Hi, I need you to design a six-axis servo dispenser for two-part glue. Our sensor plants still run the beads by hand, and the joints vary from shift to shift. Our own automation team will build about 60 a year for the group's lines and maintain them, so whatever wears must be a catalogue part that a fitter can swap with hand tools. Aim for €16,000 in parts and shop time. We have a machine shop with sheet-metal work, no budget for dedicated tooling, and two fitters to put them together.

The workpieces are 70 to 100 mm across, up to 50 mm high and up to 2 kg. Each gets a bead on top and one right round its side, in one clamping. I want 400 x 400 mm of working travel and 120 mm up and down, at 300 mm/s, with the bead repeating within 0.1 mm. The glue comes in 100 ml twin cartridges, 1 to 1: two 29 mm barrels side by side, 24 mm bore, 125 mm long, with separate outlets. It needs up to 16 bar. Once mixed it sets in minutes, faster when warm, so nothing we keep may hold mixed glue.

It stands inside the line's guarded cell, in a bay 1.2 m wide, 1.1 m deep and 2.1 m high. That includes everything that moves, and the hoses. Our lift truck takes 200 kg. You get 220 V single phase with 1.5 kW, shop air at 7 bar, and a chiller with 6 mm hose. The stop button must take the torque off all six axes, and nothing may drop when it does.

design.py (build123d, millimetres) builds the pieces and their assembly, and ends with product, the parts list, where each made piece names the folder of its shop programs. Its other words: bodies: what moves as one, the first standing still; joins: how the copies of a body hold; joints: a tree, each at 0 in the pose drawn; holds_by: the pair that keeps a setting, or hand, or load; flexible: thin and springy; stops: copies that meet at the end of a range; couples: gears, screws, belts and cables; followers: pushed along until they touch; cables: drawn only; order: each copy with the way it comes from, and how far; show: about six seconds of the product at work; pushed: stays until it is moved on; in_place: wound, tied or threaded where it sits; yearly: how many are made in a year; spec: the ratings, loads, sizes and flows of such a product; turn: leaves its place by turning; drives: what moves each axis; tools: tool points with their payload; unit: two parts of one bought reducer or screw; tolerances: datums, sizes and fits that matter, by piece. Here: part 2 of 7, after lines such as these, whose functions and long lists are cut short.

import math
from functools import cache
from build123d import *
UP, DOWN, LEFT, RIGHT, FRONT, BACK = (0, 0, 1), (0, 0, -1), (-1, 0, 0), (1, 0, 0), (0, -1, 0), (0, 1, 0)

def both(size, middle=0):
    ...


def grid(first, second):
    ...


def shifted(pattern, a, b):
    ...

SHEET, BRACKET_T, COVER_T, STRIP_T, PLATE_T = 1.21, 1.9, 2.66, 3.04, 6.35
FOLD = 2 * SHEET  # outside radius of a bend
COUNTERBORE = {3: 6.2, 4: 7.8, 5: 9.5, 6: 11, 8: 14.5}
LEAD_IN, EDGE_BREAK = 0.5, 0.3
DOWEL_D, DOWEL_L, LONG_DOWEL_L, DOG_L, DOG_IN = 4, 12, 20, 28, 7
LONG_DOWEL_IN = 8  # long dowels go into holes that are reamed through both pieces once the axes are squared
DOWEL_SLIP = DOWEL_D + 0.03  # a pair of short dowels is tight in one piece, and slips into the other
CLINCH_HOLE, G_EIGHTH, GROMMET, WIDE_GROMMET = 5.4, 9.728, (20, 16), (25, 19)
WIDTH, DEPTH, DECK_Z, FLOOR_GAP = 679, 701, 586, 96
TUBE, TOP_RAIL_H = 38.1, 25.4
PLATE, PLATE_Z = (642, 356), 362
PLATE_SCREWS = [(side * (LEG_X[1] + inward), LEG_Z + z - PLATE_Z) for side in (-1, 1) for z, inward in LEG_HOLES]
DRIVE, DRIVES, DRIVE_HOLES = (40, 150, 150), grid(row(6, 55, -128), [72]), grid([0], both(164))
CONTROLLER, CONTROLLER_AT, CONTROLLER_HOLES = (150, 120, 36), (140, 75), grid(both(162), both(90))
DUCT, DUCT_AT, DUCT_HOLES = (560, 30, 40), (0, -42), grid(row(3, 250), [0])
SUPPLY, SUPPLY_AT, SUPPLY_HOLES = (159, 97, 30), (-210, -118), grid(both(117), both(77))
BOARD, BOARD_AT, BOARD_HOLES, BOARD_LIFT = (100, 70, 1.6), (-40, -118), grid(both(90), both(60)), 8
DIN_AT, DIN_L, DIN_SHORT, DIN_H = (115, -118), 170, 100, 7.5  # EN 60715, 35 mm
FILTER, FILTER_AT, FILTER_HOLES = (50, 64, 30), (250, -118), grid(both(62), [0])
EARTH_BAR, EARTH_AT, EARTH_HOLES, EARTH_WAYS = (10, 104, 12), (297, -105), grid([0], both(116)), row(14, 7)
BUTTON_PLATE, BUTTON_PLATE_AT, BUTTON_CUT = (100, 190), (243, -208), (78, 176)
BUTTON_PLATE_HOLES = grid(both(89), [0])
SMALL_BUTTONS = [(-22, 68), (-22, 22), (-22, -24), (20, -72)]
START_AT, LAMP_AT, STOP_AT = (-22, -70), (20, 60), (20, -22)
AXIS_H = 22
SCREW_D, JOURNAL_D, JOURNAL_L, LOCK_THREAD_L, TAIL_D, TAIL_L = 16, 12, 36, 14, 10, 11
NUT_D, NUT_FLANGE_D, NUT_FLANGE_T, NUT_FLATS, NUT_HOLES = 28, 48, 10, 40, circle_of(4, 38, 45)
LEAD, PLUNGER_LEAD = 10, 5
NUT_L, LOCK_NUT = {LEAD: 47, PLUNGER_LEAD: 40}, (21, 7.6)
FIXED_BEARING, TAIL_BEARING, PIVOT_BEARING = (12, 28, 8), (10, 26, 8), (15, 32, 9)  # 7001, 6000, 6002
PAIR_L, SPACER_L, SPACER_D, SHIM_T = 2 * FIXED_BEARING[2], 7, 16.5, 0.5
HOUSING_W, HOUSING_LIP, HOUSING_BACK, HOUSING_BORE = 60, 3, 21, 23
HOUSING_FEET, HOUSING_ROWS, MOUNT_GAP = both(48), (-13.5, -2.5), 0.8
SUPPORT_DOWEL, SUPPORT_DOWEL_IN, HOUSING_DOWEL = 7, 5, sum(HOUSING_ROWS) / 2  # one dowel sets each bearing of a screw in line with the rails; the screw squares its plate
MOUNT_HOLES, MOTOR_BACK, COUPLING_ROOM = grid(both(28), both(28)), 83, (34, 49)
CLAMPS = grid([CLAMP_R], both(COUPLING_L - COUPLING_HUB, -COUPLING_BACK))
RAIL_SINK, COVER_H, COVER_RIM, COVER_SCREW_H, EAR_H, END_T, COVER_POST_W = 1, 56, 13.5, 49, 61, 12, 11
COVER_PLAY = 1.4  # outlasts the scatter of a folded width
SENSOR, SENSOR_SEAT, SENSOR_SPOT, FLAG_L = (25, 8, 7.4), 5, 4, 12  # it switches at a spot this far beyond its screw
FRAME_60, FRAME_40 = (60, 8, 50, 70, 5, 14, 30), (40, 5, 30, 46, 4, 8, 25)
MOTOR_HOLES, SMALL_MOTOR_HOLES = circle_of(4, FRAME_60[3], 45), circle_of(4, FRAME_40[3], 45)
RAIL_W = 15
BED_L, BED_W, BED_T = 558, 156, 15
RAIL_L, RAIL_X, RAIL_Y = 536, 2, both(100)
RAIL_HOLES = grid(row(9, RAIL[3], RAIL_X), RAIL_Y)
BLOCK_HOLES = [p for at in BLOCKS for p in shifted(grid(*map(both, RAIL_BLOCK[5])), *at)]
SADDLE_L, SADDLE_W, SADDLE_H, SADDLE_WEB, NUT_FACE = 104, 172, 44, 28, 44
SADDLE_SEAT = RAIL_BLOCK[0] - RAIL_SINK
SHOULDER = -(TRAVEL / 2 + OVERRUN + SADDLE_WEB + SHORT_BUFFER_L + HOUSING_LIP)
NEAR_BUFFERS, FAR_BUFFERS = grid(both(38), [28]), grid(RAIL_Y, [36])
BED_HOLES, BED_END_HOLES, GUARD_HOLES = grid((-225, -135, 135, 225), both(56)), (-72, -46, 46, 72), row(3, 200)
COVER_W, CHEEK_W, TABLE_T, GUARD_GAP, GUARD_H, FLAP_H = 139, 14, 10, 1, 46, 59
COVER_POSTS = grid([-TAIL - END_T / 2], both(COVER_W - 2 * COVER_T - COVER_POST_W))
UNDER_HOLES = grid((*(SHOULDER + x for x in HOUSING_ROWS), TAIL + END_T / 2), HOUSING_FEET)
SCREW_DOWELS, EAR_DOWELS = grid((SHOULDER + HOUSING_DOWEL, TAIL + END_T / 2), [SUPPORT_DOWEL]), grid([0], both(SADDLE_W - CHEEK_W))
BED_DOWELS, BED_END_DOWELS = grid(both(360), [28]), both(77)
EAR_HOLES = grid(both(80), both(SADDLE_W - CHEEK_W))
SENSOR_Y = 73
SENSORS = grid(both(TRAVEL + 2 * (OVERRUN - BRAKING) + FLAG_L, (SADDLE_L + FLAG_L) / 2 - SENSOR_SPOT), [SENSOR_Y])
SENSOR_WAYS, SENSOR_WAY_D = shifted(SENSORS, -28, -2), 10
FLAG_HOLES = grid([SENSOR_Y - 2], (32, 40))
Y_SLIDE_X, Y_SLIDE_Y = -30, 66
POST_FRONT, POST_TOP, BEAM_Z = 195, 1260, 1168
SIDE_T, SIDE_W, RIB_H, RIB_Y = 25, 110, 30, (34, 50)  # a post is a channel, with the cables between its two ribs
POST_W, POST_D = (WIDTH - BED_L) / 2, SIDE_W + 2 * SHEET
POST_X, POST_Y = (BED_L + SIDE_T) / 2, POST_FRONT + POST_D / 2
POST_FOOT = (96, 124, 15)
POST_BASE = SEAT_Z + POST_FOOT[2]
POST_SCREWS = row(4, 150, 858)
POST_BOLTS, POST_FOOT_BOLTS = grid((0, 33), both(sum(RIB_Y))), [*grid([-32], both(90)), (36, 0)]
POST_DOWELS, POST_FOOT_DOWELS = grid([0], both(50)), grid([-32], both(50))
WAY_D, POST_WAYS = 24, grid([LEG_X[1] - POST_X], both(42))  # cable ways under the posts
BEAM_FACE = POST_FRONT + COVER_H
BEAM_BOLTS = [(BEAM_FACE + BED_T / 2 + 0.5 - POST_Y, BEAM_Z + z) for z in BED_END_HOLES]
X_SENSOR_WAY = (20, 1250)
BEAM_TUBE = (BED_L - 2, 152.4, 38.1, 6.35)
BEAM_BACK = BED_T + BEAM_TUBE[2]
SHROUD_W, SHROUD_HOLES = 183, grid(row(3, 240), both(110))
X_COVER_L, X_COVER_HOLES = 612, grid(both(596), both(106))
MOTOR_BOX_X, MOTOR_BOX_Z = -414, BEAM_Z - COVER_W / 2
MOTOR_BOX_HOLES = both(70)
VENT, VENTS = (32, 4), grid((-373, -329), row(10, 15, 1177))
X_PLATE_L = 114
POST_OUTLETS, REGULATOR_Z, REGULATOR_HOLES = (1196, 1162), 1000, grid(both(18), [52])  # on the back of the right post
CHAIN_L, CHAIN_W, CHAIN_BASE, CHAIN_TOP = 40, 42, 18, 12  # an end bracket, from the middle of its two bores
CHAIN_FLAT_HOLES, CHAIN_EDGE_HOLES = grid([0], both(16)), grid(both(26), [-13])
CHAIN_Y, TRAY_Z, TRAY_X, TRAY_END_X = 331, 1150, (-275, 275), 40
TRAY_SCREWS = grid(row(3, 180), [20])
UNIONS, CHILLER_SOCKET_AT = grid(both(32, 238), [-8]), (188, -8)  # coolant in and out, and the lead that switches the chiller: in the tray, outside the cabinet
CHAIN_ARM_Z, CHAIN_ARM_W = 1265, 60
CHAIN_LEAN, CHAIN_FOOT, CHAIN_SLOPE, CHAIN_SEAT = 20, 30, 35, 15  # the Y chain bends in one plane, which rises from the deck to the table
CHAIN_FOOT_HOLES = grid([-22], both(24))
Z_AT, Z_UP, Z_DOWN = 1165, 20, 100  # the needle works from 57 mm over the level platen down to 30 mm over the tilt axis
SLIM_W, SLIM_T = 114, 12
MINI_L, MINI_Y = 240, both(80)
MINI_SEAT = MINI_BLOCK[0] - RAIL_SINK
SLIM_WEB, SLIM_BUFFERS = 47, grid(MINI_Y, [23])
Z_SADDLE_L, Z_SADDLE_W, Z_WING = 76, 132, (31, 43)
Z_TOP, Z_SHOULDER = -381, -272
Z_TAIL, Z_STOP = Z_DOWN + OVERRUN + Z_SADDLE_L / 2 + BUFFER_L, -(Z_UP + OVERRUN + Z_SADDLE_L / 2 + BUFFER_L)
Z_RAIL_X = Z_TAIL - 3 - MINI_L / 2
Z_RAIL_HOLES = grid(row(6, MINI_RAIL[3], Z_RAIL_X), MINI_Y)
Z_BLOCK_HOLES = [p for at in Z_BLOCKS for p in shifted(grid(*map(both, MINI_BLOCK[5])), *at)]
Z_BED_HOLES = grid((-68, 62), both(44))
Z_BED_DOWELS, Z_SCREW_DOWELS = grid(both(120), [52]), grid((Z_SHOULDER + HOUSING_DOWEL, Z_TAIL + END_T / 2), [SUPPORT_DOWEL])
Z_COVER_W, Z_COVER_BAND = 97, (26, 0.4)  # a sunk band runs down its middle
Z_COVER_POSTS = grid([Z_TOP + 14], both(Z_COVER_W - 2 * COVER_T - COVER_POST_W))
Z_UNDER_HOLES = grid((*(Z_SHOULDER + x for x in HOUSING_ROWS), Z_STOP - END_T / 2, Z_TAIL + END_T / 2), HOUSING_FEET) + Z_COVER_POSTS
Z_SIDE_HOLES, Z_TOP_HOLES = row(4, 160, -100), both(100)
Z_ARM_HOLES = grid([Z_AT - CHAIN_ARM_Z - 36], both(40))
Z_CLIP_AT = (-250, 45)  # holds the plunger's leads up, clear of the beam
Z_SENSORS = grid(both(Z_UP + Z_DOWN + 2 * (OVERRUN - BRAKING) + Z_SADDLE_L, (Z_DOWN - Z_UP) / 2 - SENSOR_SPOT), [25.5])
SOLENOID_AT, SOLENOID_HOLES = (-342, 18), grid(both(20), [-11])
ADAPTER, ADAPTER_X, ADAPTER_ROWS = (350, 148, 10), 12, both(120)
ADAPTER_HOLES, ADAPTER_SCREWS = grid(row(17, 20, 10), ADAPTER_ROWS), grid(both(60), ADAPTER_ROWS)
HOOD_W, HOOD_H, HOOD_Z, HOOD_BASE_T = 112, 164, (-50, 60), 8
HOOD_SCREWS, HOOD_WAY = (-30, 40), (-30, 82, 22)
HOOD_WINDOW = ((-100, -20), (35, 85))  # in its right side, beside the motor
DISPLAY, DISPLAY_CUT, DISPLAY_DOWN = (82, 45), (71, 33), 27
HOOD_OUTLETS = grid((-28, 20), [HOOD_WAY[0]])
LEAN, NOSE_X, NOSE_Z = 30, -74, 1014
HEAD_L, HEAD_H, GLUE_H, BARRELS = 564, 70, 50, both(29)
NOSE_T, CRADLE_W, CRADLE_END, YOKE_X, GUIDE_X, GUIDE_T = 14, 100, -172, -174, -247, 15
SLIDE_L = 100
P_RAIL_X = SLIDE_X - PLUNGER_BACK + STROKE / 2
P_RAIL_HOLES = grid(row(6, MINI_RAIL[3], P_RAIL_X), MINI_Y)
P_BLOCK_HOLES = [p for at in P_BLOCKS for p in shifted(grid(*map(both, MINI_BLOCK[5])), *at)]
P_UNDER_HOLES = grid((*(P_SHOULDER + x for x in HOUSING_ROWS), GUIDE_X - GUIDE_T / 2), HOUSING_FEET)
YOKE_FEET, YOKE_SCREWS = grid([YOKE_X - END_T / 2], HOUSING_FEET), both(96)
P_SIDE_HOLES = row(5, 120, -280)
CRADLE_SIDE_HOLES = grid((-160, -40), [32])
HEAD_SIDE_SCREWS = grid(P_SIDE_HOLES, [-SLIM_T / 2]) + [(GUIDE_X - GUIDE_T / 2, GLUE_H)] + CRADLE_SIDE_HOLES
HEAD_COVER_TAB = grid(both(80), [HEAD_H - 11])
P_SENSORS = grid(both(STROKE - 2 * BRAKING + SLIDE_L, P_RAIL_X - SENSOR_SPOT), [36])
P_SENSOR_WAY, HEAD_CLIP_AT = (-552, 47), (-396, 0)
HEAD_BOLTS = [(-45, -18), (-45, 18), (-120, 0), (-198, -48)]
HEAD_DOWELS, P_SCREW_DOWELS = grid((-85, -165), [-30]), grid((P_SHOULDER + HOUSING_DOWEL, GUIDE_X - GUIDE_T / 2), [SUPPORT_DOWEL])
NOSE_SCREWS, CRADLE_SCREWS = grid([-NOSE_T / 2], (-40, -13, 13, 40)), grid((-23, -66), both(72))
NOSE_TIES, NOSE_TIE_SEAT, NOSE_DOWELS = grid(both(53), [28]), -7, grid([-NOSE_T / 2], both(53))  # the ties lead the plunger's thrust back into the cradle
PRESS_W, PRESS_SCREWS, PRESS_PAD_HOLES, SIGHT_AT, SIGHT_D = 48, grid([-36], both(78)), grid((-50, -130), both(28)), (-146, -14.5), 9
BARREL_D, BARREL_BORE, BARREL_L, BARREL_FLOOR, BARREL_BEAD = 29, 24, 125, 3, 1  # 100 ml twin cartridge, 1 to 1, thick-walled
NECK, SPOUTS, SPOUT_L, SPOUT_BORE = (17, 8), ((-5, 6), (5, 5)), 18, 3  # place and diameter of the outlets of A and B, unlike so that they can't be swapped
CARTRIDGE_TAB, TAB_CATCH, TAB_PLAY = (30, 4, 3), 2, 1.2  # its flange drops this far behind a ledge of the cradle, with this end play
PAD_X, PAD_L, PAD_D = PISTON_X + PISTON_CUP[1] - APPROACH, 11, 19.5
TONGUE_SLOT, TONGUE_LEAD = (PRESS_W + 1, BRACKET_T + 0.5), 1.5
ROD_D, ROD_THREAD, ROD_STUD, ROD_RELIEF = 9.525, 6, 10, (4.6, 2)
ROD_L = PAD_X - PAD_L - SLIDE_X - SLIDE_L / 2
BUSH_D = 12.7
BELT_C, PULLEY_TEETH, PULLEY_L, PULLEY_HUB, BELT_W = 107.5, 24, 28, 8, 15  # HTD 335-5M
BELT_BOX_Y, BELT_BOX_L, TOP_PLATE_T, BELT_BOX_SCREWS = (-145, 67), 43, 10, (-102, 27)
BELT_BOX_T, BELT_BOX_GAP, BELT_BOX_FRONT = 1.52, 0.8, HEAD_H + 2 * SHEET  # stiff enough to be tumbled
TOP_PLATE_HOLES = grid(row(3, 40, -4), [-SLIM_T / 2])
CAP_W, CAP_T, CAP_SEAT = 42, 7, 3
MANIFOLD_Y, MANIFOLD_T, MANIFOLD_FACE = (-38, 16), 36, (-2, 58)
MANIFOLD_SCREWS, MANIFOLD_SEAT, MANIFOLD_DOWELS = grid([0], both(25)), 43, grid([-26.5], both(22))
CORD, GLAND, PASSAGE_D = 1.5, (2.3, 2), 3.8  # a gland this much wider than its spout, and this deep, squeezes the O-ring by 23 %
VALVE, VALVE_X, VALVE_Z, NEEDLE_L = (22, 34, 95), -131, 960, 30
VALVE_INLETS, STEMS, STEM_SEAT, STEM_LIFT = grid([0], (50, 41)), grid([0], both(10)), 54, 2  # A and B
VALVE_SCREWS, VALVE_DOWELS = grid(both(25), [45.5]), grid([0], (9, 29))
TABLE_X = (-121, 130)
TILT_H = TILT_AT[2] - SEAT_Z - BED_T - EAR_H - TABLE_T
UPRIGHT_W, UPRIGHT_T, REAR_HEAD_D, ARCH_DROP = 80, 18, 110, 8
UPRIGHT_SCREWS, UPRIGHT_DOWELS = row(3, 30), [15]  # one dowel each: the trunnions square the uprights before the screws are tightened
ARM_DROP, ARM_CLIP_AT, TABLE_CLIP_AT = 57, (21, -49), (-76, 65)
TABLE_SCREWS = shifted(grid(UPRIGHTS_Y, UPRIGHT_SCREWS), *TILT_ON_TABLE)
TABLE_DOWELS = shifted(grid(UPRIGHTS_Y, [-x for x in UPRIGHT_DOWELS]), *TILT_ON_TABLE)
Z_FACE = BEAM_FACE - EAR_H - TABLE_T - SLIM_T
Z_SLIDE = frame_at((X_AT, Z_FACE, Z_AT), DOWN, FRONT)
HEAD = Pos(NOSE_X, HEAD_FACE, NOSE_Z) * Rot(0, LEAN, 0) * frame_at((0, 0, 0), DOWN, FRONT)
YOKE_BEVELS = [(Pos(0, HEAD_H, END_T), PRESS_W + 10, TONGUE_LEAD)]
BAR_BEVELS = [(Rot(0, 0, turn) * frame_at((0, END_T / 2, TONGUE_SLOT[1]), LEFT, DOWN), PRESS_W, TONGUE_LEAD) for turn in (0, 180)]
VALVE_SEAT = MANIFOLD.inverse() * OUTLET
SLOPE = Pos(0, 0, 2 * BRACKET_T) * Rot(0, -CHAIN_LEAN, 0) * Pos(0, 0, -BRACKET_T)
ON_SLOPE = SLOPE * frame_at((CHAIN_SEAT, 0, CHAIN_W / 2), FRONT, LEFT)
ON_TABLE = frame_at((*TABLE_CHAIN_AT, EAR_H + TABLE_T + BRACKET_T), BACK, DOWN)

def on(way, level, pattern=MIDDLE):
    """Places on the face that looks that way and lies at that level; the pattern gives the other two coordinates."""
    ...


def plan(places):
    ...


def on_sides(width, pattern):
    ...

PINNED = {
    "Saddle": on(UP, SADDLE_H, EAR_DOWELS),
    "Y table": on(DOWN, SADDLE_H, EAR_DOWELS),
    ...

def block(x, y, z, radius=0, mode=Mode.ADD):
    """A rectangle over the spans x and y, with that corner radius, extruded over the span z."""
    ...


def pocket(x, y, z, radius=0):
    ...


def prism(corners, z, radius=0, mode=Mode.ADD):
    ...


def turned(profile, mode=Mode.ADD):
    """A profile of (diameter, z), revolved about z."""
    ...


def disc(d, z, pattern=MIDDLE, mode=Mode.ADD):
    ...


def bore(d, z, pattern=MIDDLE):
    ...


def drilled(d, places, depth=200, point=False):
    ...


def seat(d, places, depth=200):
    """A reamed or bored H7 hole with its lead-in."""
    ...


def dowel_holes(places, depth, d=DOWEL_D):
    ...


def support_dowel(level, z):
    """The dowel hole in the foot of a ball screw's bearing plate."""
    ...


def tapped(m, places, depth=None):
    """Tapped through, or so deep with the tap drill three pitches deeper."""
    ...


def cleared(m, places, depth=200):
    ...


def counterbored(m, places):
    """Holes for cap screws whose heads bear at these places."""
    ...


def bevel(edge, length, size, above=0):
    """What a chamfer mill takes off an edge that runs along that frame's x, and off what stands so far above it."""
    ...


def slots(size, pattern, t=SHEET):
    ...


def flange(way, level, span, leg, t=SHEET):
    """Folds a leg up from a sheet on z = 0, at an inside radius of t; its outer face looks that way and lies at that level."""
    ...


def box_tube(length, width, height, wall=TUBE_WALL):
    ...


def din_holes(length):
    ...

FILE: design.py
@cache
def make_mounting_plate():
    units = [(DRIVE_HOLES, at) for at in DRIVES] + [(CONTROLLER_HOLES, CONTROLLER_AT), (DUCT_HOLES, DUCT_AT), (din_holes(DIN_L), DIN_AT), (FILTER_HOLES, FILTER_AT), (EARTH_HOLES, EARTH_AT)]
    with BuildPart() as plate:
        block(*map(both, PLATE), (0, PLATE_T), 5)
        cleared(6, on(UP, PLATE_T, PLATE_SCREWS))
        cleared(3, on(UP, PLATE_T, shifted(SUPPLY_HOLES, *SUPPLY_AT)))
        tapped(4, on(UP, PLATE_T, [p for pattern, at in units for p in shifted(pattern, *at)]))
        tapped(3, on(UP, PLATE_T, shifted(BOARD_HOLES, *BOARD_AT)))
    return plate.part


@cache
def make_button_plate():
    with BuildPart() as plate:
        block(*map(both, BUTTON_PLATE), (0, BRACKET_T), 3)
        drilled(16.2, on(UP, BRACKET_T, [*SMALL_BUTTONS, START_AT]))
        drilled(22.3, on(UP, BRACKET_T, [LAMP_AT, STOP_AT]))  # IEC 60947-5-1, 22 mm
        cleared(4, on(UP, BRACKET_T, BUTTON_PLATE_HOLES))
    return plate.part


@cache
def make_interface_board():  # switches the three brakes and the valve, and feeds sensors and fans
    with BuildPart() as board:
        block(both(BOARD[0]), both(BOARD[1]), (0, BOARD[2]))
        drilled(3.2, on(UP, BOARD[2], BOARD_HOLES))
    return board.part


# Pieces of the ball screw drives

def bearing_block():
    block(both(HOUSING_W), both(2 * AXIS_H), (-HOUSING_BACK, HOUSING_LIP))
    drilled(HOUSING_BORE, on(UP, HOUSING_LIP))
    seat(FIXED_BEARING[1], on(DOWN, -HOUSING_BACK), HOUSING_BACK)
    tapped(5, on(FRONT, -AXIS_H, grid(HOUSING_FEET, HOUSING_ROWS)), 11)
    support_dowel(-AXIS_H, HOUSING_DOWEL)


@cache
def make_bearing_housing():
    with BuildPart() as housing:
        bearing_block()
        counterbored(4, on(UP, HOUSING_LIP - 5.5, MOUNT_HOLES))
    return housing.part


@cache
def make_plunger_housing():  # its cap is screwed on from above, clear of the slide
    with BuildPart() as housing:
        bearing_block()
        tapped(4, on(DOWN, -HOUSING_BACK, MOUNT_HOLES), 15)
    return housing.part


@cache
def make_motor_mount():  # its spigot clamps the outer rings of the fixed bearings
    with BuildPart() as mount:
        block(both(HOUSING_W), both(HOUSING_W), (-MOTOR_BACK, -HOUSING_BACK), 2)
        disc(FIXED_BEARING[1] - 0.04, (-HOUSING_BACK, -PAIR_L - SHIM_T))
        chamfer(mount.edges().sort_by(Axis.Z)[-1], EDGE_BREAK)
        drilled(HOUSING_BORE, on(UP, 0))
        drilled(COUPLING_ROOM[0], on(DOWN, -MOTOR_BACK), COUPLING_ROOM[1])
        seat(FRAME_60[2], on(DOWN, -MOTOR_BACK), 4)  # 60 mm servo flange
        tapped(5, on(DOWN, -MOTOR_BACK, MOTOR_HOLES), 10)
        tapped(4, on(UP, -HOUSING_BACK, MOUNT_HOLES), 8)
        drilled(9, on(BACK, HOUSING_W / 2, CLAMPS), HOUSING_W / 2)  # the key's way to the coupling
    return mount.part


@cache
def make_bearing_spacer():
    with BuildPart() as spacer:
        disc(SPACER_D, (0, SPACER_L))
        bore(JOURNAL_D + 0.1, (0, SPACER_L))
    return spacer.part


def rail_seats(span, lines):
    """A shallow groove for each rail; the first lies against its outer flank, the second floats."""
    pocket(span, (lines[0] - RAIL_W / 2, lines[0] + RAIL_W / 2 + 2), (-RAIL_SINK, 0), 5)
    pocket(span, (lines[1] - RAIL_W / 2 - 1.5, lines[1] + RAIL_W / 2 + 0.5), (-RAIL_SINK, 0), 5)


def bulkhead(width, height, t):
    """A plate that stands across a bed, screwed from below."""
    prism([(-width / 2, 0), (width / 2, 0), (width / 2, height - 2), (width / 2 - 2, height), (2 - width / 2, height), (-width / 2, height - 2)], (0, t))
    tapped(5, on(FRONT, 0, grid(HOUSING_FEET, [t / 2])), 11)


def end_plate(cover_width):
    """One rim of the cover is screwed to it, and the other has play."""
    w = cover_width - 2 * COVER_T
    bulkhead(w, COVER_H, END_T)
    pocket((-w, COVER_PLAY - w / 2), (0, COVER_H), (0, END_T))
    seat(TAIL_BEARING[1], on(DOWN, 0, [(0, AXIS_H)]))
    tapped(3, on(RIGHT, w / 2, [(COVER_SCREW_H, END_T / 2)]), 6.5)
    support_dowel(0, END_T / 2)


def nut_seat(face, ends, far_buffers):
    """The ball nut floats in its bore until its flange is screwed to that face; buffers stand on both ends."""
    drilled(SCREW_D + 4, on(RIGHT, face, [(0, AXIS_H)]))
    drilled(NUT_D + 1, on(RIGHT, face, [(0, AXIS_H)]), NUT_L[LEAD] + 1)
    tapped(5, on(RIGHT, face, shifted(NUT_HOLES, 0, AXIS_H)), 12)
    tapped(4, on(LEFT, ends[0], NEAR_BUFFERS) + on(RIGHT, ends[1], far_buffers), 8)


@cache
def make_cover_post():  # set to its cover's rim within the play of its screw
    with BuildPart() as post:
        block(both(END_T), both(COVER_POST_W), (0, COVER_H - 3))
        tapped(5, on(DOWN, 0), 11)
        tapped(3, on(BACK, COVER_POST_W / 2, [(0, COVER_SCREW_H)]))
    return post.part


# X and Y slides

@cache
def make_slide_bed():
    with BuildPart() as bed:
        block(both(BED_L), both(BED_W), (-BED_T, 0))
        rail_seats(both(BED_L + 20), RAIL_Y)
        pocket((-BED_L, SHOULDER - HOUSING_BACK + MOUNT_GAP), both(HOUSING_W + 8), (-BED_T, 0), 5)
        tapped(4, on(UP, 0, RAIL_HOLES))
        tapped(3, on(UP, 0, SENSORS), 5)
        drilled(SENSOR_WAY_D, on(UP, 0, SENSOR_WAYS))
        counterbored(6, on(UP, -7, BED_HOLES))
        counterbored(5, on(DOWN, -8, UNDER_HOLES + COVER_POSTS))
        dowel_holes(on(UP, 0, SCREW_DOWELS), DOWEL_L - SUPPORT_DOWEL_IN)
        seat(DOWEL_D, on(UP, 0, BED_DOWELS))
        for way, level in zip((LEFT, RIGHT), both(BED_L)):
            tapped(6, on(way, level, grid(BED_END_HOLES, [-BED_T / 2 - 0.5])), 12)
            dowel_holes(on(way, level, grid(BED_END_DOWELS, [-BED_T / 2 - 0.5])), LONG_DOWEL_IN)
        for way, level in zip((FRONT, BACK), both(BED_W)):
            tapped(4, on(way, level, grid(GUARD_HOLES, [-BED_T / 2])), 8)
    return bed.part


@cache
def make_end_plate():
    with BuildPart() as plate:
        end_plate(COVER_W)
        for side in (-1, 1):  # the rail blocks run in under its wings
            pocket((side * HOUSING_W / 2, side * COVER_W), (-COVER_H, SADDLE_SEAT + 2), (0, END_T), 5)
    return plate.part


@cache
def make_saddle():
    with BuildPart() as saddle:
        block(both(SADDLE_L), both(SADDLE_W), (GUARD_H - BED_T + 2, SADDLE_H))
        block(both(SADDLE_L), both(BED_W - 6), (SADDLE_SEAT, SADDLE_H))
        block((-SADDLE_WEB, NUT_FACE), both(HOUSING_W), (2, SADDLE_H))
        pocket((-SADDLE_L, -SADDLE_WEB), both(HOUSING_W + 4), (0, SADDLE_H), 10)
        pocket((NUT_FACE, SADDLE_L), both(HOUSING_W + 2), (0, SADDLE_H), 7)
        nut_seat(NUT_FACE, (-SADDLE_WEB, SADDLE_L / 2), FAR_BUFFERS)
        counterbored(4, on(UP, SADDLE_SEAT + 12, BLOCK_HOLES))
        tapped(5, on(UP, SADDLE_H, EAR_HOLES))
        dowel_holes(PINNED["Saddle"], DOWEL_L / 2)
        tapped(3, on(RIGHT, SADDLE_L / 2, FLAG_HOLES), 6)
    return saddle.part


@cache
def make_sensor_flag():
    low, span = SENSOR[2] + 1.5, (SENSOR_Y - 6, SENSOR_Y + 3)
    with BuildPart() as flag:
        block(span, (low + FOLD, SADDLE_H), (0, SHEET))
        flange(FRONT, low, span, FLAG_L)
        cleared(3, on(UP, SHEET, FLAG_HOLES))
    return flag.part


def carriage(span):
    """A plate that bridges a slide's cover, on two cheeks that reach down to the saddle."""
    block(span, both(SADDLE_W), (SADDLE_H, EAR_H + TABLE_T))
    pocket(span, both(SADDLE_W - 2 * CHEEK_W), (SADDLE_H, EAR_H))
    counterbored(5, on(UP, SADDLE_H + 21, EAR_HOLES))


@cache
def make_y_table():
    with BuildPart() as table:
        carriage(TABLE_X)
        dowel_holes(PINNED["Y table"], DOWEL_L / 2 + 0.5, DOWEL_SLIP)
        counterbored(5, on(DOWN, EAR_H + 5, TABLE_SCREWS))
        dowel_holes(on(UP, EAR_H + TABLE_T, TABLE_DOWELS), DOWEL_L / 2)
        tapped(4, on(UP, EAR_H + TABLE_T, plan(ON_TABLE * Pos(*p) for p in CHAIN_FOOT_HOLES)), 8)
        tapped(4, on(BACK, SADDLE_W / 2, [TABLE_CLIP_AT]), 8)
    return table.part


@cache
def make_x_plate():
    with BuildPart() as plate:
        carriage(both(X_PLATE_L))
        dowel_holes(PINNED["X plate"], DOWEL_L / 2 + 0.5, DOWEL_SLIP)
        seat(DOWEL_D, on(UP, EAR_H + TABLE_T, [(y, Z_AT - BEAM_Z - x) for x, y in Z_BED_DOWELS]))
        tapped(6, on(UP, EAR_H + TABLE_T, [(y, Z_AT - BEAM_Z - x) for x, y in Z_BED_HOLES]))
    return plate.part


def cover_strip(span, rim_span, width, posts=()):
    """A slide's cover, outer face down, with a rim along each side; it bears a leaning hand."""
    block(span, both(width - 4 * COVER_T), (0, COVER_T))
    for way, level in zip((FRONT, BACK), both(width)):
        flange(way, level, rim_span, COVER_RIM, COVER_T)
    if posts:
        at_posts, at_end_plate = on(FRONT, -width / 2, grid((posts[0][0], span[1] - END_T / 2), [COVER_H + COVER_T - COVER_SCREW_H]))
        cleared(3, [at_posts])
        cleared(3, [at_end_plate], COVER_T)


@cache
def make_y_cover():
    nose = -DEPTH / 2 - Y_SLIDE_Y
    with BuildPart() as cover:
        cover_strip((nose + 2 * COVER_T, BED_L / 2), (nose + 3 * COVER_T, BED_L / 2), COVER_W, COVER_POSTS)
        flange(LEFT, nose, both(COVER_W - 4 * COVER_T), FLAP_H, COVER_T)
    return cover.part


@cache
def make_y_guard_left():
    nose = -DEPTH / 2 - Y_SLIDE_Y + COVER_T + 1
    with BuildPart() as guard:
        block((nose + FOLD, BED_L / 2), (GUARD_GAP, GUARD_H), (0, SHEET))
        flange(LEFT, nose, (GUARD_GAP, GUARD_H), BED_W / 2 + 1)
        cleared(4, on(UP, SHEET, grid(GUARD_HOLES, [BED_T / 2])))
    return guard.part


@cache
def make_y_guard_right():
    with BuildPart() as guard:
        mirror(make_y_guard_left(), Plane.XZ)
    return guard.part


@cache
def make_y_chain_bracket():
    """One lies on the deck, and one upside down on the table."""
    t = BRACKET_T
    with BuildPart() as bracket:
        block((-CHAIN_FOOT, 0), both(CHAIN_L), (0, t))
        revolve(bracket.faces().sort_by(Axis.X)[-1], Axis((0, 0, 2 * t), FRONT), CHAIN_LEAN)
        with Locations(SLOPE):
            Box(CHAIN_SLOPE, CHAIN_L, t, align=(Align.MIN, Align.CENTER, Align.MAX))
        cleared(4, on(UP, t, CHAIN_FOOT_HOLES) + [ON_SLOPE * at for at in on(BACK, 0, CHAIN_EDGE_HOLES)])
    return bracket.part


# Bridge

@cache
def make_post_foot():
    with BuildPart() as foot:
        block(both(POST_FOOT[0]), both(POST_FOOT[1]), (0, POST_FOOT[2]), 2)
        counterbored(8, on(UP, 6, POST_FOOT_BOLTS) + on(DOWN, 9, POST_BOLTS))
        drilled(WAY_D, on(UP, POST_FOOT[2], POST_WAYS))
        seat(DOWEL_D, on(UP, POST_FOOT[2], POST_FOOT_DOWELS) + on(DOWN, 0, POST_DOWELS))
    return foot.part


def post(hand):
    """The channel that carries one end of the beam; hand is 1 on the right."""
    block(both(SIDE_T), both(SIDE_W), (0, POST_TOP - POST_BASE))
    fillet(edges().filter_by(Axis.X).group_by(Axis.Z)[-1], 3)  # clear of the covers' bends
    for side in (-1, 1):
        block((0, hand * (SIDE_T / 2 + RIB_H)), [side * y for y in RIB_Y], (0, POST_TOP - POST_BASE))
    dowel_holes(on(DOWN, 0, POST_DOWELS), LONG_DOWEL_IN)
    seat(DOWEL_D, on((-hand, 0, 0), -hand * SIDE_T / 2, [(BEAM_BOLTS[0][0], BEAM_Z + z - POST_BASE) for z in BED_END_DOWELS]))
    tapped(8, on(DOWN, 0, [(hand * x, y) for x, y in POST_BOLTS]), 16)
    cleared(6, on(RIGHT, SIDE_T / 2, [(y, z - POST_BASE) for y, z in BEAM_BOLTS]))
    cover_screws = [(0, z - POST_BASE) for z in POST_SCREWS]
    tapped(4, on(FRONT, -SIDE_W / 2, cover_screws + [(x - hand * POST_X, BEAM_Z + z - POST_BASE) for x, z in X_COVER_HOLES if x * hand > 0]), 8)
    tapped(4, on(BACK, SIDE_W / 2, cover_screws + [(0, BEAM_Z + 60 - POST_BASE)]), 8)


@cache
def make_left_post():
    with BuildPart() as plate:
        post(-1)
        with BuildSketch(Plane.YZ):  # the X motor's mount passes here
            with Locations((-SIDE_W / 2, BEAM_Z - POST_BASE)):
                RectangleRounded(2 * (COVER_H + 10), HOUSING_W + 8, 7)
        extrude(amount=SIDE_T + RIB_H, both=True, mode=Mode.SUBTRACT)
        drilled(SENSOR_WAY_D, on(RIGHT, SIDE_T / 2, shifted([X_SENSOR_WAY], 0, -POST_BASE)))
        tapped(4, on(UP, POST_TOP - POST_BASE, grid([0], MOTOR_BOX_HOLES)), 8)
    return plate.part


@cache
def make_right_post():
    with BuildPart() as plate:
        post(1)
        pocket((SIDE_T / 2, SIDE_T + RIB_H), (0, SIDE_W), (POST_OUTLETS[1] - 30 - POST_BASE, POST_OUTLETS[0] + 16 - POST_BASE))  # the leads leave through the rear rib
        with BuildSketch(Plane.YZ):  # the X cover's rims slide out through here, so the Z slide can stay on
            with Locations(*grid([-SIDE_W / 2], both(COVER_W - COVER_T, BEAM_Z - POST_BASE))):
                RectangleRounded(2 * COVER_RIM, 16, 7)
        extrude(amount=SIDE_T + RIB_H, both=True, mode=Mode.SUBTRACT)
    return plate.part


def post_cover(top):
    """A channel round the post, which hides the cables; x runs up."""
    block((0, top - POST_BASE), both(POST_D - 2 * FOLD), (0, SHEET))
    for way, level in zip((FRONT, BACK), both(POST_D)):
        flange(way, level, (0, top - POST_BASE), POST_W)
    cleared(4, on(BACK, POST_D / 2, [(z - POST_BASE, POST_W - SIDE_T / 2) for z in POST_SCREWS]))


@cache
def make_left_post_cover():
    with BuildPart() as cover:
        post_cover(MOTOR_BOX_Z - 0.5)
    return cover.part


@cache
def make_right_post_cover():
    with BuildPart() as cover:
        post_cover(POST_TOP - SHEET)
        flange(RIGHT, POST_TOP + SHEET - POST_BASE, both(POST_D - 2 * FOLD - 2), POST_W)
        cleared(4, on(BACK, POST_D / 2, [(BEAM_Z + 60 - POST_BASE, POST_W - SIDE_T / 2)]), SHEET)
        cleared(4, on(FRONT, -POST_D / 2, [(BEAM_Z + z - POST_BASE, WIDTH / 2 - x) for x, z in X_COVER_HOLES if x > 0]), SHEET)
        drilled(CLINCH_HOLE, on(BACK, POST_D / 2, [(REGULATOR_Z + z - POST_BASE, TUBE / 2 + x) for x, z in REGULATOR_HOLES]), SHEET)
        for z in POST_OUTLETS:  # the leads slip out through a slit when the cover comes off
            drilled(WIDE_GROMMET[0], on(BACK, POST_D / 2, [(z - POST_BASE, TUBE / 2)]), SHEET)
            pocket(both(7, z - POST_BASE), (0, POST_D), (TUBE / 2, POST_W))
    return cover.part


@cache
def make_beam_tube():
    with BuildPart() as tube:
        box_tube(*BEAM_TUBE)
        drilled(6, on(UP, BEAM_TUBE[2] / 2, BED_HOLES), BEAM_TUBE[3])  # M6
        drilled(4, on(DOWN, -BEAM_TUBE[2] / 2, SHROUD_HOLES + TRAY_SCREWS), BEAM_TUBE[3])  # M4
    return tube.part


@cache
def make_beam_shroud():
    with BuildPart() as shroud:
        block(both(BED_L - 1), both(SHROUD_W - 2 * FOLD), (0, SHEET))
        for way, level in zip((FRONT, BACK), both(SHROUD_W)):
            flange(way, level, both(BED_L - 1), BEAM_BACK + COVER_H)
        cleared(4, on(UP, SHEET, SHROUD_HOLES + TRAY_SCREWS))
    return shroud.part


@cache
def make_x_cover():
    with BuildPart() as cover:
        cover_strip(both(X_COVER_L), both(BED_L - 4), COVER_W + COVER_PLAY)
        cleared(4, on(UP, COVER_T, X_COVER_HOLES))
    return cover.part


@cache
def make_x_motor_box():
    """From its lower left corner; y runs down."""
    w, h = -BED_L / 2 - MOTOR_BOX_X, POST_TOP + SHEET - MOTOR_BOX_Z
    with BuildPart() as box:
        block((FOLD, w), (FOLD - h, -FOLD), (0, SHEET))
        flange(LEFT, 0, (FOLD + 1 - h, -FOLD - 1), POST_D - SHEET)
        flange(FRONT, -h, (FOLD + 1, w), POST_D - SHEET)
        flange(BACK, 0, (FOLD + 1, w - POST_W), POST_D - SHEET)
        slots(VENT, [(x - MOTOR_BOX_X, MOTOR_BOX_Z - z) for x, z in VENTS])
        cleared(4, on(UP, SHEET, [(x - MOTOR_BOX_X, MOTOR_BOX_Z - BEAM_Z - z) for x, z in X_COVER_HOLES if x < 0]))
        cleared(4, on(FRONT, -h, shifted(grid([0], MOTOR_BOX_HOLES), w - SIDE_T / 2, POST_D / 2)), SHEET)
    return box.part


@cache
def make_x_motor_box_back():
    w, h = -BED_L / 2 - MOTOR_BOX_X, POST_TOP + SHEET - MOTOR_BOX_Z
    with BuildPart() as back:
        block((0, w), (-h, 0), (0, SHEET), FOLD)
        cleared(4, on(UP, SHEET, [(w - SIDE_T / 2, MOTOR_BOX_Z - BEAM_Z - 60)]))
    return back.part


@cache
def make_chain_tray():
    wall, t = BEAM_FACE + BEAM_BACK + SHEET - CHAIN_Y, SHEET
    with BuildPart() as tray:
        block(TRAY_X, (wall + FOLD, CHAIN_W / 2), (0, t))
        flange(FRONT, wall, TRAY_X, 50)
        cleared(4, on(FRONT, wall, shifted(TRAY_SCREWS, 0, BEAM_Z - TRAY_Z + t)), t)
        cleared(4, on(UP, t, shifted(CHAIN_FLAT_HOLES, TRAY_END_X, 0)))
        drilled(14.4, on(UP, t, [*UNIONS, CHILLER_SOCKET_AT]))
    return tray.part


@cache
def make_chain_arm():
    wall, t = Z_FACE + SLIM_T - CHAIN_Y, BRACKET_T
    with BuildPart() as arm:
        block(both(CHAIN_ARM_W), (wall + 2 * t, CHAIN_W / 2), (0, t))
        flange(FRONT, wall, both(CHAIN_ARM_W), 46, t)
        cleared(4, on(FRONT, wall, [(y, Z_AT - x - CHAIN_ARM_Z) for x, y in Z_ARM_HOLES]), t)
        cleared(4, on(UP, t, CHAIN_FLAT_HOLES))
    return arm.part


# Z slide

@cache
def make_z_bed():
    with BuildPart() as bed:
        block((Z_TOP, Z_TAIL + END_T), both(SLIM_W), (-SLIM_T, 0))
        rail_seats(both(MINI_L + 12, Z_RAIL_X), MINI_Y)
        pocket((Z_TOP - 20, Z_SHOULDER - HOUSING_BACK + MOUNT_GAP), both(HOUSING_W + 6), (-SLIM_T, 0), 5)
        tapped(3, on(UP, 0, Z_RAIL_HOLES))
        tapped(4, on(UP, 0, [*Z_ARM_HOLES, Z_CLIP_AT]))
        counterbored(6, on(UP, -6, Z_BED_HOLES))
        counterbored(5, on(DOWN, -6.5, Z_UNDER_HOLES))
        dowel_holes(on(UP, 0, Z_SCREW_DOWELS), DOWEL_L - SUPPORT_DOWEL_IN)
        seat(DOWEL_D, on(UP, 0, Z_BED_DOWELS))
        tapped(5, on(LEFT, Z_TOP, grid(Z_TOP_HOLES, [-SLIM_T / 2])), 10)
        for way, level in zip((FRONT, BACK), both(SLIM_W)):
            tapped(4, on(way, level, grid(Z_SIDE_HOLES, [-SLIM_T / 2])), 8.5)
    return bed.part


@cache
def make_z_end_plate():
    with BuildPart() as plate:
        end_plate(Z_COVER_W)
    return plate.part


@cache
def make_z_stop():
    with BuildPart() as stop:
        bulkhead(HOUSING_W, 2 * AXIS_H + 2, END_T)
        pocket(both(SCREW_D + 4), (-AXIS_H, AXIS_H + 10), (0, END_T), 7)
    return stop.part


@cache
def make_z_saddle():
    with BuildPart() as saddle:
        block(both(Z_SADDLE_L), both(Z_SADDLE_W), (Z_WING[0], EAR_H))
        pocket(both(Z_SADDLE_L), both(SLIM_W - 2), (Z_WING[1], EAR_H))
        block(both(Z_SADDLE_L), both(SLIM_W - 2), (MINI_SEAT, Z_WING[1]))
        block(both(Z_SADDLE_L), both(SLIM_WEB), (2, MINI_SEAT))
        nut_seat(Z_SADDLE_L / 2, both(Z_SADDLE_L), SLIM_BUFFERS)
        counterbored(3, on(UP, MINI_SEAT + 16.5, Z_BLOCK_HOLES))
        tapped(5, on(UP, EAR_H, ADAPTER_SCREWS), 10)
    return saddle.part


def z_side():
    """A side wall, cut down where the saddle's wing passes."""
    block((Z_TOP, Z_TAIL + END_T), (-SLIM_T, Z_WING[1]), (0, STRIP_T))
    pocket((Z_STOP, 2 * Z_TAIL), (Z_WING[0] - 1.5, EAR_H), (0, STRIP_T), 4)
    cleared(4, on(UP, STRIP_T, grid(Z_SIDE_HOLES, [-SLIM_T / 2])))


@cache
def make_z_side_left():
    with BuildPart() as side:
        z_side()
        tapped(3, on(UP, STRIP_T, shifted(SOLENOID_HOLES, *SOLENOID_AT)))
    return side.part


@cache
def make_z_side_right():
    with BuildPart() as side:
        z_side()
        tapped(3, on(UP, STRIP_T, Z_SENSORS))
    return side.part


@cache
def make_z_cover():
    span = (Z_TOP + 0.5, Z_TAIL + END_T)
    with BuildPart() as cover:
        cover_strip(span, span, Z_COVER_W, Z_COVER_POSTS)
        pocket(span, both(Z_COVER_BAND[0]), (0, Z_COVER_BAND[1]))
    return cover.part


@cache
def make_hood_base():
    w = HOOD_W - 2 * SHEET
    with BuildPart() as base:
        block(both(w), (HOOD_Z[0] + SHEET + 0.5, HOOD_Z[1]), (0, HOOD_BASE_T))
        pocket(both(HOUSING_W + 6), both(HOUSING_W + 4, AXIS_H), (0, HOOD_BASE_T), 5)
        pocket(both(HOOD_WAY[1]), both(HOOD_WAY[2], HOOD_WAY[0]), (0, HOOD_BASE_T), 5)  # cable way
        cleared(5, on(DOWN, 0, grid(Z_TOP_HOLES, [-SLIM_T / 2])))
        for way, level in zip((LEFT, RIGHT), both(w)):
            tapped(3, on(way, level, grid(HOOD_SCREWS, [HOOD_BASE_T / 2])), 6)
    return base.part


@cache
def make_z_hood():
    """Front and sides; y runs down from the top of the hood's base."""
    deep = HOOD_Z[1] - HOOD_Z[0] - SHEET
    with BuildPart() as hood:
        block(both(HOOD_W - 2 * FOLD), (SHEET - HOOD_H, 0), (0, SHEET))
        for way, level in zip((LEFT, RIGHT), both(HOOD_W)):
            flange(way, level, (SHEET - HOOD_H, 0), deep)
            block((level, level - way[0] * SHEET), (0, HOOD_BASE_T), (10, deep))
        pocket(both(HOOD_W), (-HOOD_H, FOLD - HOOD_H), (deep - SHEET, deep))
        pocket(both(DISPLAY_CUT[0]), both(DISPLAY_CUT[1], DISPLAY_DOWN - HOOD_H), (0, SHEET))
        with BuildSketch(Plane.YZ):
            with Locations(tuple(sum(span) / 2 for span in HOOD_WINDOW)):
                RectangleRounded(*(high - low for low, high in HOOD_WINDOW), 6)
        extrude(amount=HOOD_W, mode=Mode.SUBTRACT)
        cleared(3, on(RIGHT, HOOD_W / 2, [(HOOD_BASE_T / 2, HOOD_Z[1] - z) for z in HOOD_SCREWS]))
    return hood.part


@cache
def make_z_hood_lid():
    with BuildPart() as lid:
        block(both(HOOD_W), (HOOD_Z[0] + FOLD, HOOD_Z[1]), (0, SHEET))
        flange(FRONT, HOOD_Z[0], both(HOOD_W), HOOD_H + HOOD_BASE_T)
        drilled(GROMMET[0], on(UP, SHEET, HOOD_OUTLETS))
    return lid.part

@cache
def make_head_adapter():
    bolts = plan(Z_SLIDE.inverse() * HEAD * Pos(*p) for p in HEAD_BOLTS)
    with BuildPart() as adapter:
        block(both(ADAPTER[0], ADAPTER_X), both(ADAPTER[1]), (0, ADAPTER[2]), 3)
        counterbored(5, on(UP, 4.5, ADAPTER_HOLES))
        tapped(6, on(UP, ADAPTER[2], bolts))
        dowel_holes(PINNED["Head adapter"], DOWEL_L / 2 + 0.5, DOWEL_SLIP)
    return adapter.part


# Head

@cache
def make_head_bed():
    with BuildPart() as bed:
        block((-HEAD_L, 0), both(SLIM_W), (-SLIM_T, 0))
        rail_seats(both(MINI_L + 12, P_RAIL_X), MINI_Y)
        tapped(3, on(UP, 0, P_RAIL_HOLES))
        tapped(5, on(UP, 0, NOSE_SCREWS + CRADLE_SCREWS))
        drilled(SENSOR_WAY_D, on(UP, 0, [P_SENSOR_WAY]))
        tapped(4, on(DOWN, -SLIM_T, [HEAD_CLIP_AT]))
        counterbored(6, on(UP, -6, HEAD_BOLTS))
        counterbored(5, on(DOWN, -6.5, P_UNDER_HOLES + YOKE_FEET))
        dowel_holes(on(UP, 0, P_SCREW_DOWELS), DOWEL_L - SUPPORT_DOWEL_IN)
        dowel_holes(PINNED["Head bed"], DOWEL_L / 2)
        tapped(5, on(LEFT, -HEAD_L, TOP_PLATE_HOLES), 13)
        for way, level in zip((FRONT, BACK), both(SLIM_W)):
            tapped(4, on(way, level, grid(P_SIDE_HOLES, [-SLIM_T / 2])), 8.5)
    return bed.part


@cache
def make_plunger_slide():
    with BuildPart() as slide:
        block(both(SLIDE_L), both(SLIM_W - 1.5), (MINI_SEAT, 30.5))
        block(both(SLIDE_L), both(SLIM_WEB), (2, GLUE_H + 8))
        nut_seat(SLIDE_L / 2, both(SLIDE_L), SLIM_BUFFERS)
        counterbored(3, on(UP, MINI_SEAT + 6.5, P_BLOCK_HOLES))
        tapped(ROD_THREAD, on(RIGHT, SLIDE_L / 2, grid(BARRELS, [GLUE_H])), 12)
    return slide.part


@cache
def make_bearing_cap():
    with BuildPart() as cap:
        block(both(CAP_W), both(CAP_W), (-CAP_T, 0), 5)
        disc(FIXED_BEARING[1] - 0.04, (0, HOUSING_BACK - PAIR_L - SHIM_T))
        chamfer(cap.edges().sort_by(Axis.Z)[-1], EDGE_BREAK)
        drilled(HOUSING_BORE, on(DOWN, -CAP_T))
        counterbored(4, on(DOWN, -CAP_SEAT, MOUNT_HOLES))
    return cap.part


@cache
def make_guide_plate():
    with BuildPart() as guide:
        bulkhead(SLIM_W, HEAD_H, GUIDE_T)
        seat(TAIL_BEARING[1], on(DOWN, 0, [(0, AXIS_H)]))
        drilled(10.5, on(DOWN, 0, grid(BARRELS, [GLUE_H])))
        support_dowel(0, GUIDE_T / 2)
        tapped(4, on(BACK, HEAD_H, [(0, GUIDE_T / 2)]), 8)
        for way, level in zip((LEFT, RIGHT), both(SLIM_W)):
            tapped(4, on(way, level, [(GLUE_H, GUIDE_T / 2)]), 8.5)
    return guide.part


@cache
def make_rod_yoke(bevels=YOKE_BEVELS):
    with BuildPart() as yoke:
        bulkhead(SLIM_W, HEAD_H, END_T)
        seat(BUSH_D, on(DOWN, 0, grid(BARRELS, [GLUE_H])))
        tapped(4, on(BACK, HEAD_H, grid(YOKE_SCREWS, [END_T / 2])), 8)
        for lead_in in bevels:
            bevel(*lead_in)
    return yoke.part


@cache
def make_clamp_bar(bevels=BAR_BEVELS):  # the tongue of the press plate slides under it
    with BuildPart() as bar:
        block(both(SLIM_W - 4), both(END_T), (0, 8), 2)
        pocket(both(TONGUE_SLOT[0]), both(END_T), (0, TONGUE_SLOT[1]))
        for lead_in in bevels:
            bevel(*lead_in, TONGUE_SLOT[1])
        counterbored(4, on(UP, 3.5, grid(YOKE_SCREWS, [0])))
    return bar.part


@cache
def make_push_rod():
    end = [(ROD_D, LEAD_IN), (ROD_D - 2 * LEAD_IN, 0), (ROD_RELIEF[0], 0), (ROD_RELIEF[0], -ROD_RELIEF[1]), (ROD_THREAD, -ROD_RELIEF[1]), (ROD_THREAD, 0.8 - ROD_STUD), (ROD_THREAD - 1.6, -ROD_STUD), (0, -ROD_STUD)]
    with BuildPart() as rod:
        turned(end + [(d, ROD_L - z) for d, z in reversed(end)])
        drilled(3.2, on(RIGHT, ROD_D, [(0, 8)]))  # for a tommy bar
    return rod.part


@cache
def make_piston_pad():
    with BuildPart() as pad:
        disc(PAD_D, (0, PAD_L))
        chamfer(pad.edges().sort_by(Axis.Z)[-1], 1)
        tapped(ROD_THREAD, on(UP, PAD_L))
    return pad.part


@cache
def make_cartridge_cradle():
    """With the plunger drawn back and the press plate off, the cartridge is laid in just ahead of the pads, tab down, and pushed into the manifold until its tab drops behind the ledge.
    To take it out, its rear is raised 2 mm and drawn back."""
    span, tab = (CRADLE_END, -NOSE_T), both(CARTRIDGE_TAB[0] + 15)
    with BuildPart() as cradle:
        block(span, both(SLIM_W), (0, HEAD_H))
        pocket(span, both(2 * BARRELS[1] + BARREL_D + 0.6), (GLUE_H - BARREL_D / 2, HEAD_H))
        pocket((2 * CRADLE_END, -56), both(56), (0, 26), 10)  # lightening
        pocket((2 * CRADLE_END, -110), tab, (GLUE_H - BARREL_D / 2 - CARTRIDGE_TAB[1] + TAB_CATCH, GLUE_H), 7)  # the ledge
        pocket((-NOSE_T - BARREL_L - TAB_PLAY, -110), tab, (0, GLUE_H), 7)
        for side in (-1, 1):
            pocket(span, (side * 44, side * SLIM_W), (GLUE_H - 10, HEAD_H))
        counterbored(5, on(UP, 60, CRADLE_SCREWS))
        drilled(COUNTERBORE[6], on(UP, HEAD_H, HEAD_BOLTS[:2]))  # the way of the head's bolts
        tapped(4, on(UP, HEAD_H, PRESS_SCREWS), 10)
        tapped(4, on_sides(SLIM_W, CRADLE_SIDE_HOLES), 8.5)
        tapped(6, on(RIGHT, -NOSE_T, NOSE_TIES), 15)
    return cradle.part


@cache
def make_press_plate():
    tip, arm = YOKE_X - END_T, (-43, -NOSE_T - 2)
    half = [(tip, PRESS_W / 2), (arm[0], PRESS_W / 2), (arm[0], 45), (arm[1], 45)]
    with BuildPart() as plate:
        prism(half + [(x, -y) for x, y in reversed(half)], (0, BRACKET_T), 2)
        cleared(4, on(UP, BRACKET_T, PRESS_SCREWS + PRESS_PAD_HOLES))
        drilled(SIGHT_D, on(UP, BRACKET_T, [SIGHT_AT]))
    return plate.part


@cache
def make_press_pad():  # keeps the tab behind its ledge, and lands on the tab of a cartridge that lies upside down
    with BuildPart() as pad:
        block((-160, -42), both(PRESS_W - 4), (GLUE_H + BARREL_D / 2 + 0.25 - HEAD_H, 0), 3)
        drilled(SIGHT_D, on(UP, 0, [SIGHT_AT]))
        tapped(4, on(UP, 0, PRESS_PAD_HOLES))
    return pad.part


@cache
def make_nose_plate():
    with BuildPart() as nose:
        block(both(CRADLE_W), (0, HEAD_H), (-NOSE_T, 0))
        drilled(NECK[0] + 1, on(DOWN, -NOSE_T, [(0, GLUE_H)]), NECK[1] + 1)
        for y, d in SPOUTS:  # these guide the spouts and keep the manifold's O-rings in
            drilled(d + 0.6, on(UP, 0, [(y, GLUE_H)]))
        tapped(4, on(UP, 0, shifted(MANIFOLD_SCREWS, 0, GLUE_H)))
        counterbored(5, on(BACK, 62, [(y, x) for x, y in NOSE_SCREWS]))
        counterbored(6, on(UP, NOSE_TIE_SEAT, NOSE_TIES))
        dowel_holes(PINNED["Nose plate"], DOWEL_L / 2 + 0.5, DOWEL_SLIP)
    return nose.part


@cache
def make_manifold():
    """Leads A and B apart, from the cartridge's spouts to the valve, which stands upright on its slanted face. It stays on when cartridge or mixer is changed."""
    lower, upper = plan(VALVE_SEAT * Pos(VALVE[0] / 2, 0, z) for z in MANIFOLD_FACE)
    lean = math.radians(LEAN)
    heel = lower[0] - (MANIFOLD_Y[1] - lower[1]) * math.tan(lean)
    with BuildPart() as manifold:
        prism([(0, MANIFOLD_Y[1]), (0, MANIFOLD_Y[0]), upper, lower, (heel, MANIFOLD_Y[1])], both(MANIFOLD_T))
        for (y, d), inlet in zip(SPOUTS, on(LEFT, VALVE[0] / 2, VALVE_INLETS)):
            mouth = VALVE_SEAT * inlet
            reach = (y - mouth.position.Y) / math.cos(lean)
            drilled(d + GLAND[0], on(LEFT, 0, [(y, 0)]), GLAND[1])
            drilled(d + 0.2, on(LEFT, 0, [(y, 0)]), SPOUT_L - NOSE_T + 0.5)
            drilled(SPOUT_BORE - 0.2, on(LEFT, 0, [(y, 0)]), mouth.position.X - reach * math.sin(lean), point=True)
            drilled(PASSAGE_D, [mouth], reach + 1, point=True)
        tapped(4, [VALVE_SEAT * at for at in on(LEFT, VALVE[0] / 2, VALVE_SCREWS)], 9.5)
        counterbored(4, on(RIGHT, MANIFOLD_SEAT, MANIFOLD_SCREWS))
        dowel_holes(PINNED["Manifold"], DOWEL_L / 2)
    return manifold.part


@cache
def make_head_top_plate():
    inset, front = BELT_BOX_T + BELT_BOX_GAP, BELT_BOX_FRONT - BELT_BOX_T
    with BuildPart() as plate:
        block((BELT_BOX_Y[0] + inset, BELT_BOX_Y[1] - inset), (inset - SLIM_T - 3, front), (0, TOP_PLATE_T), 3)
        drilled(24, on(DOWN, 0, [(0, AXIS_H)]))
        drilled(FRAME_60[2] + 2, on(DOWN, 0, [(-BELT_C, AXIS_H)]))  # the play lets the gearhead tension the belt
        drilled(6.5, on(DOWN, 0, shifted(MOTOR_HOLES, -BELT_C, AXIS_H)))
        counterbored(5, on(DOWN, 5, TOP_PLATE_HOLES))
        tapped(4, on(BACK, front, grid(BELT_BOX_SCREWS, [TOP_PLATE_T / 2])), 8)
        cleared(4, on(DOWN, 0, HEAD_COVER_TAB))
    return plate.part


@cache
def make_head_side():
    """Runs down beside the cradle, so that bed and sides bear the plunger's thrust as one channel."""
    with BuildPart() as side:
        block((0.5 - HEAD_L, -NOSE_T - 1), (-SLIM_T + 0.5, HEAD_H), (0, STRIP_T))
        cleared(4, on(UP, STRIP_T, HEAD_SIDE_SCREWS))
        tapped(3, on(UP, STRIP_T, P_SENSORS))
    return side.part


@cache
def make_head_cover():
    with BuildPart() as cover:
        block((FOLD - HEAD_L, GUIDE_X), both(SLIM_W + 2 * STRIP_T), (0, SHEET))
        flange(LEFT, -HEAD_L, both(SLIM_W - 4), 20)
        cleared(4, on(UP, SHEET, [(GUIDE_X - GUIDE_T / 2, 0)]))
        drilled(CLINCH_HOLE, on(LEFT, -HEAD_L, [(y, HEAD_H + SHEET - z) for y, z in HEAD_COVER_TAB]), SHEET)
    return cover.part


@cache
def make_belt_box():
    x, y, fold = BELT_BOX_Y, (-SLIM_T - 3, BELT_BOX_FRONT), 2 * BELT_BOX_T
    with BuildPart() as box:
        block((x[0] + fold, x[1] - fold), (y[0] + fold, y[1] - fold), (0, BELT_BOX_T))
        for way, level, span in ((LEFT, x[0], y), (RIGHT, x[1], y), (FRONT, y[0], x), (BACK, y[1], x)):
            flange(way, level, (span[0] + fold + 0.5, span[1] - fold - 0.5), BELT_BOX_L, BELT_BOX_T)
        cleared(4, on(BACK, y[1], grid(BELT_BOX_SCREWS, [BELT_BOX_L - TOP_PLATE_T / 2])), BELT_BOX_T)
    return box.part


# Tilt and spin unit

def upright(head_d, z):
    block(both(UPRIGHT_W), (-TILT_H, -ARCH_DROP), z)
    disc(head_d, z, [(0, -ARCH_DROP)])
    if head_d > UPRIGHT_W:
        fillet(edges().filter_by(Axis.Z).filter_by_position(Axis.Y, -head_d / 2 - ARCH_DROP, -ARCH_DROP - 1), 20)
    tapped(5, on(FRONT, -TILT_H, grid(UPRIGHT_SCREWS, [sum(z) / 2])), 12.5)
    dowel_holes(on(FRONT, -TILT_H, grid(UPRIGHT_DOWELS, [sum(z) / 2])), 7)


@cache
def make_front_upright():
    with BuildPart() as front:
        upright(UPRIGHT_W, (0, UPRIGHT_T))
        seat(PIVOT_BEARING[1], on(DOWN, 0), PIVOT_BEARING[2] + 4)  # the outer ring floats
    return front.part
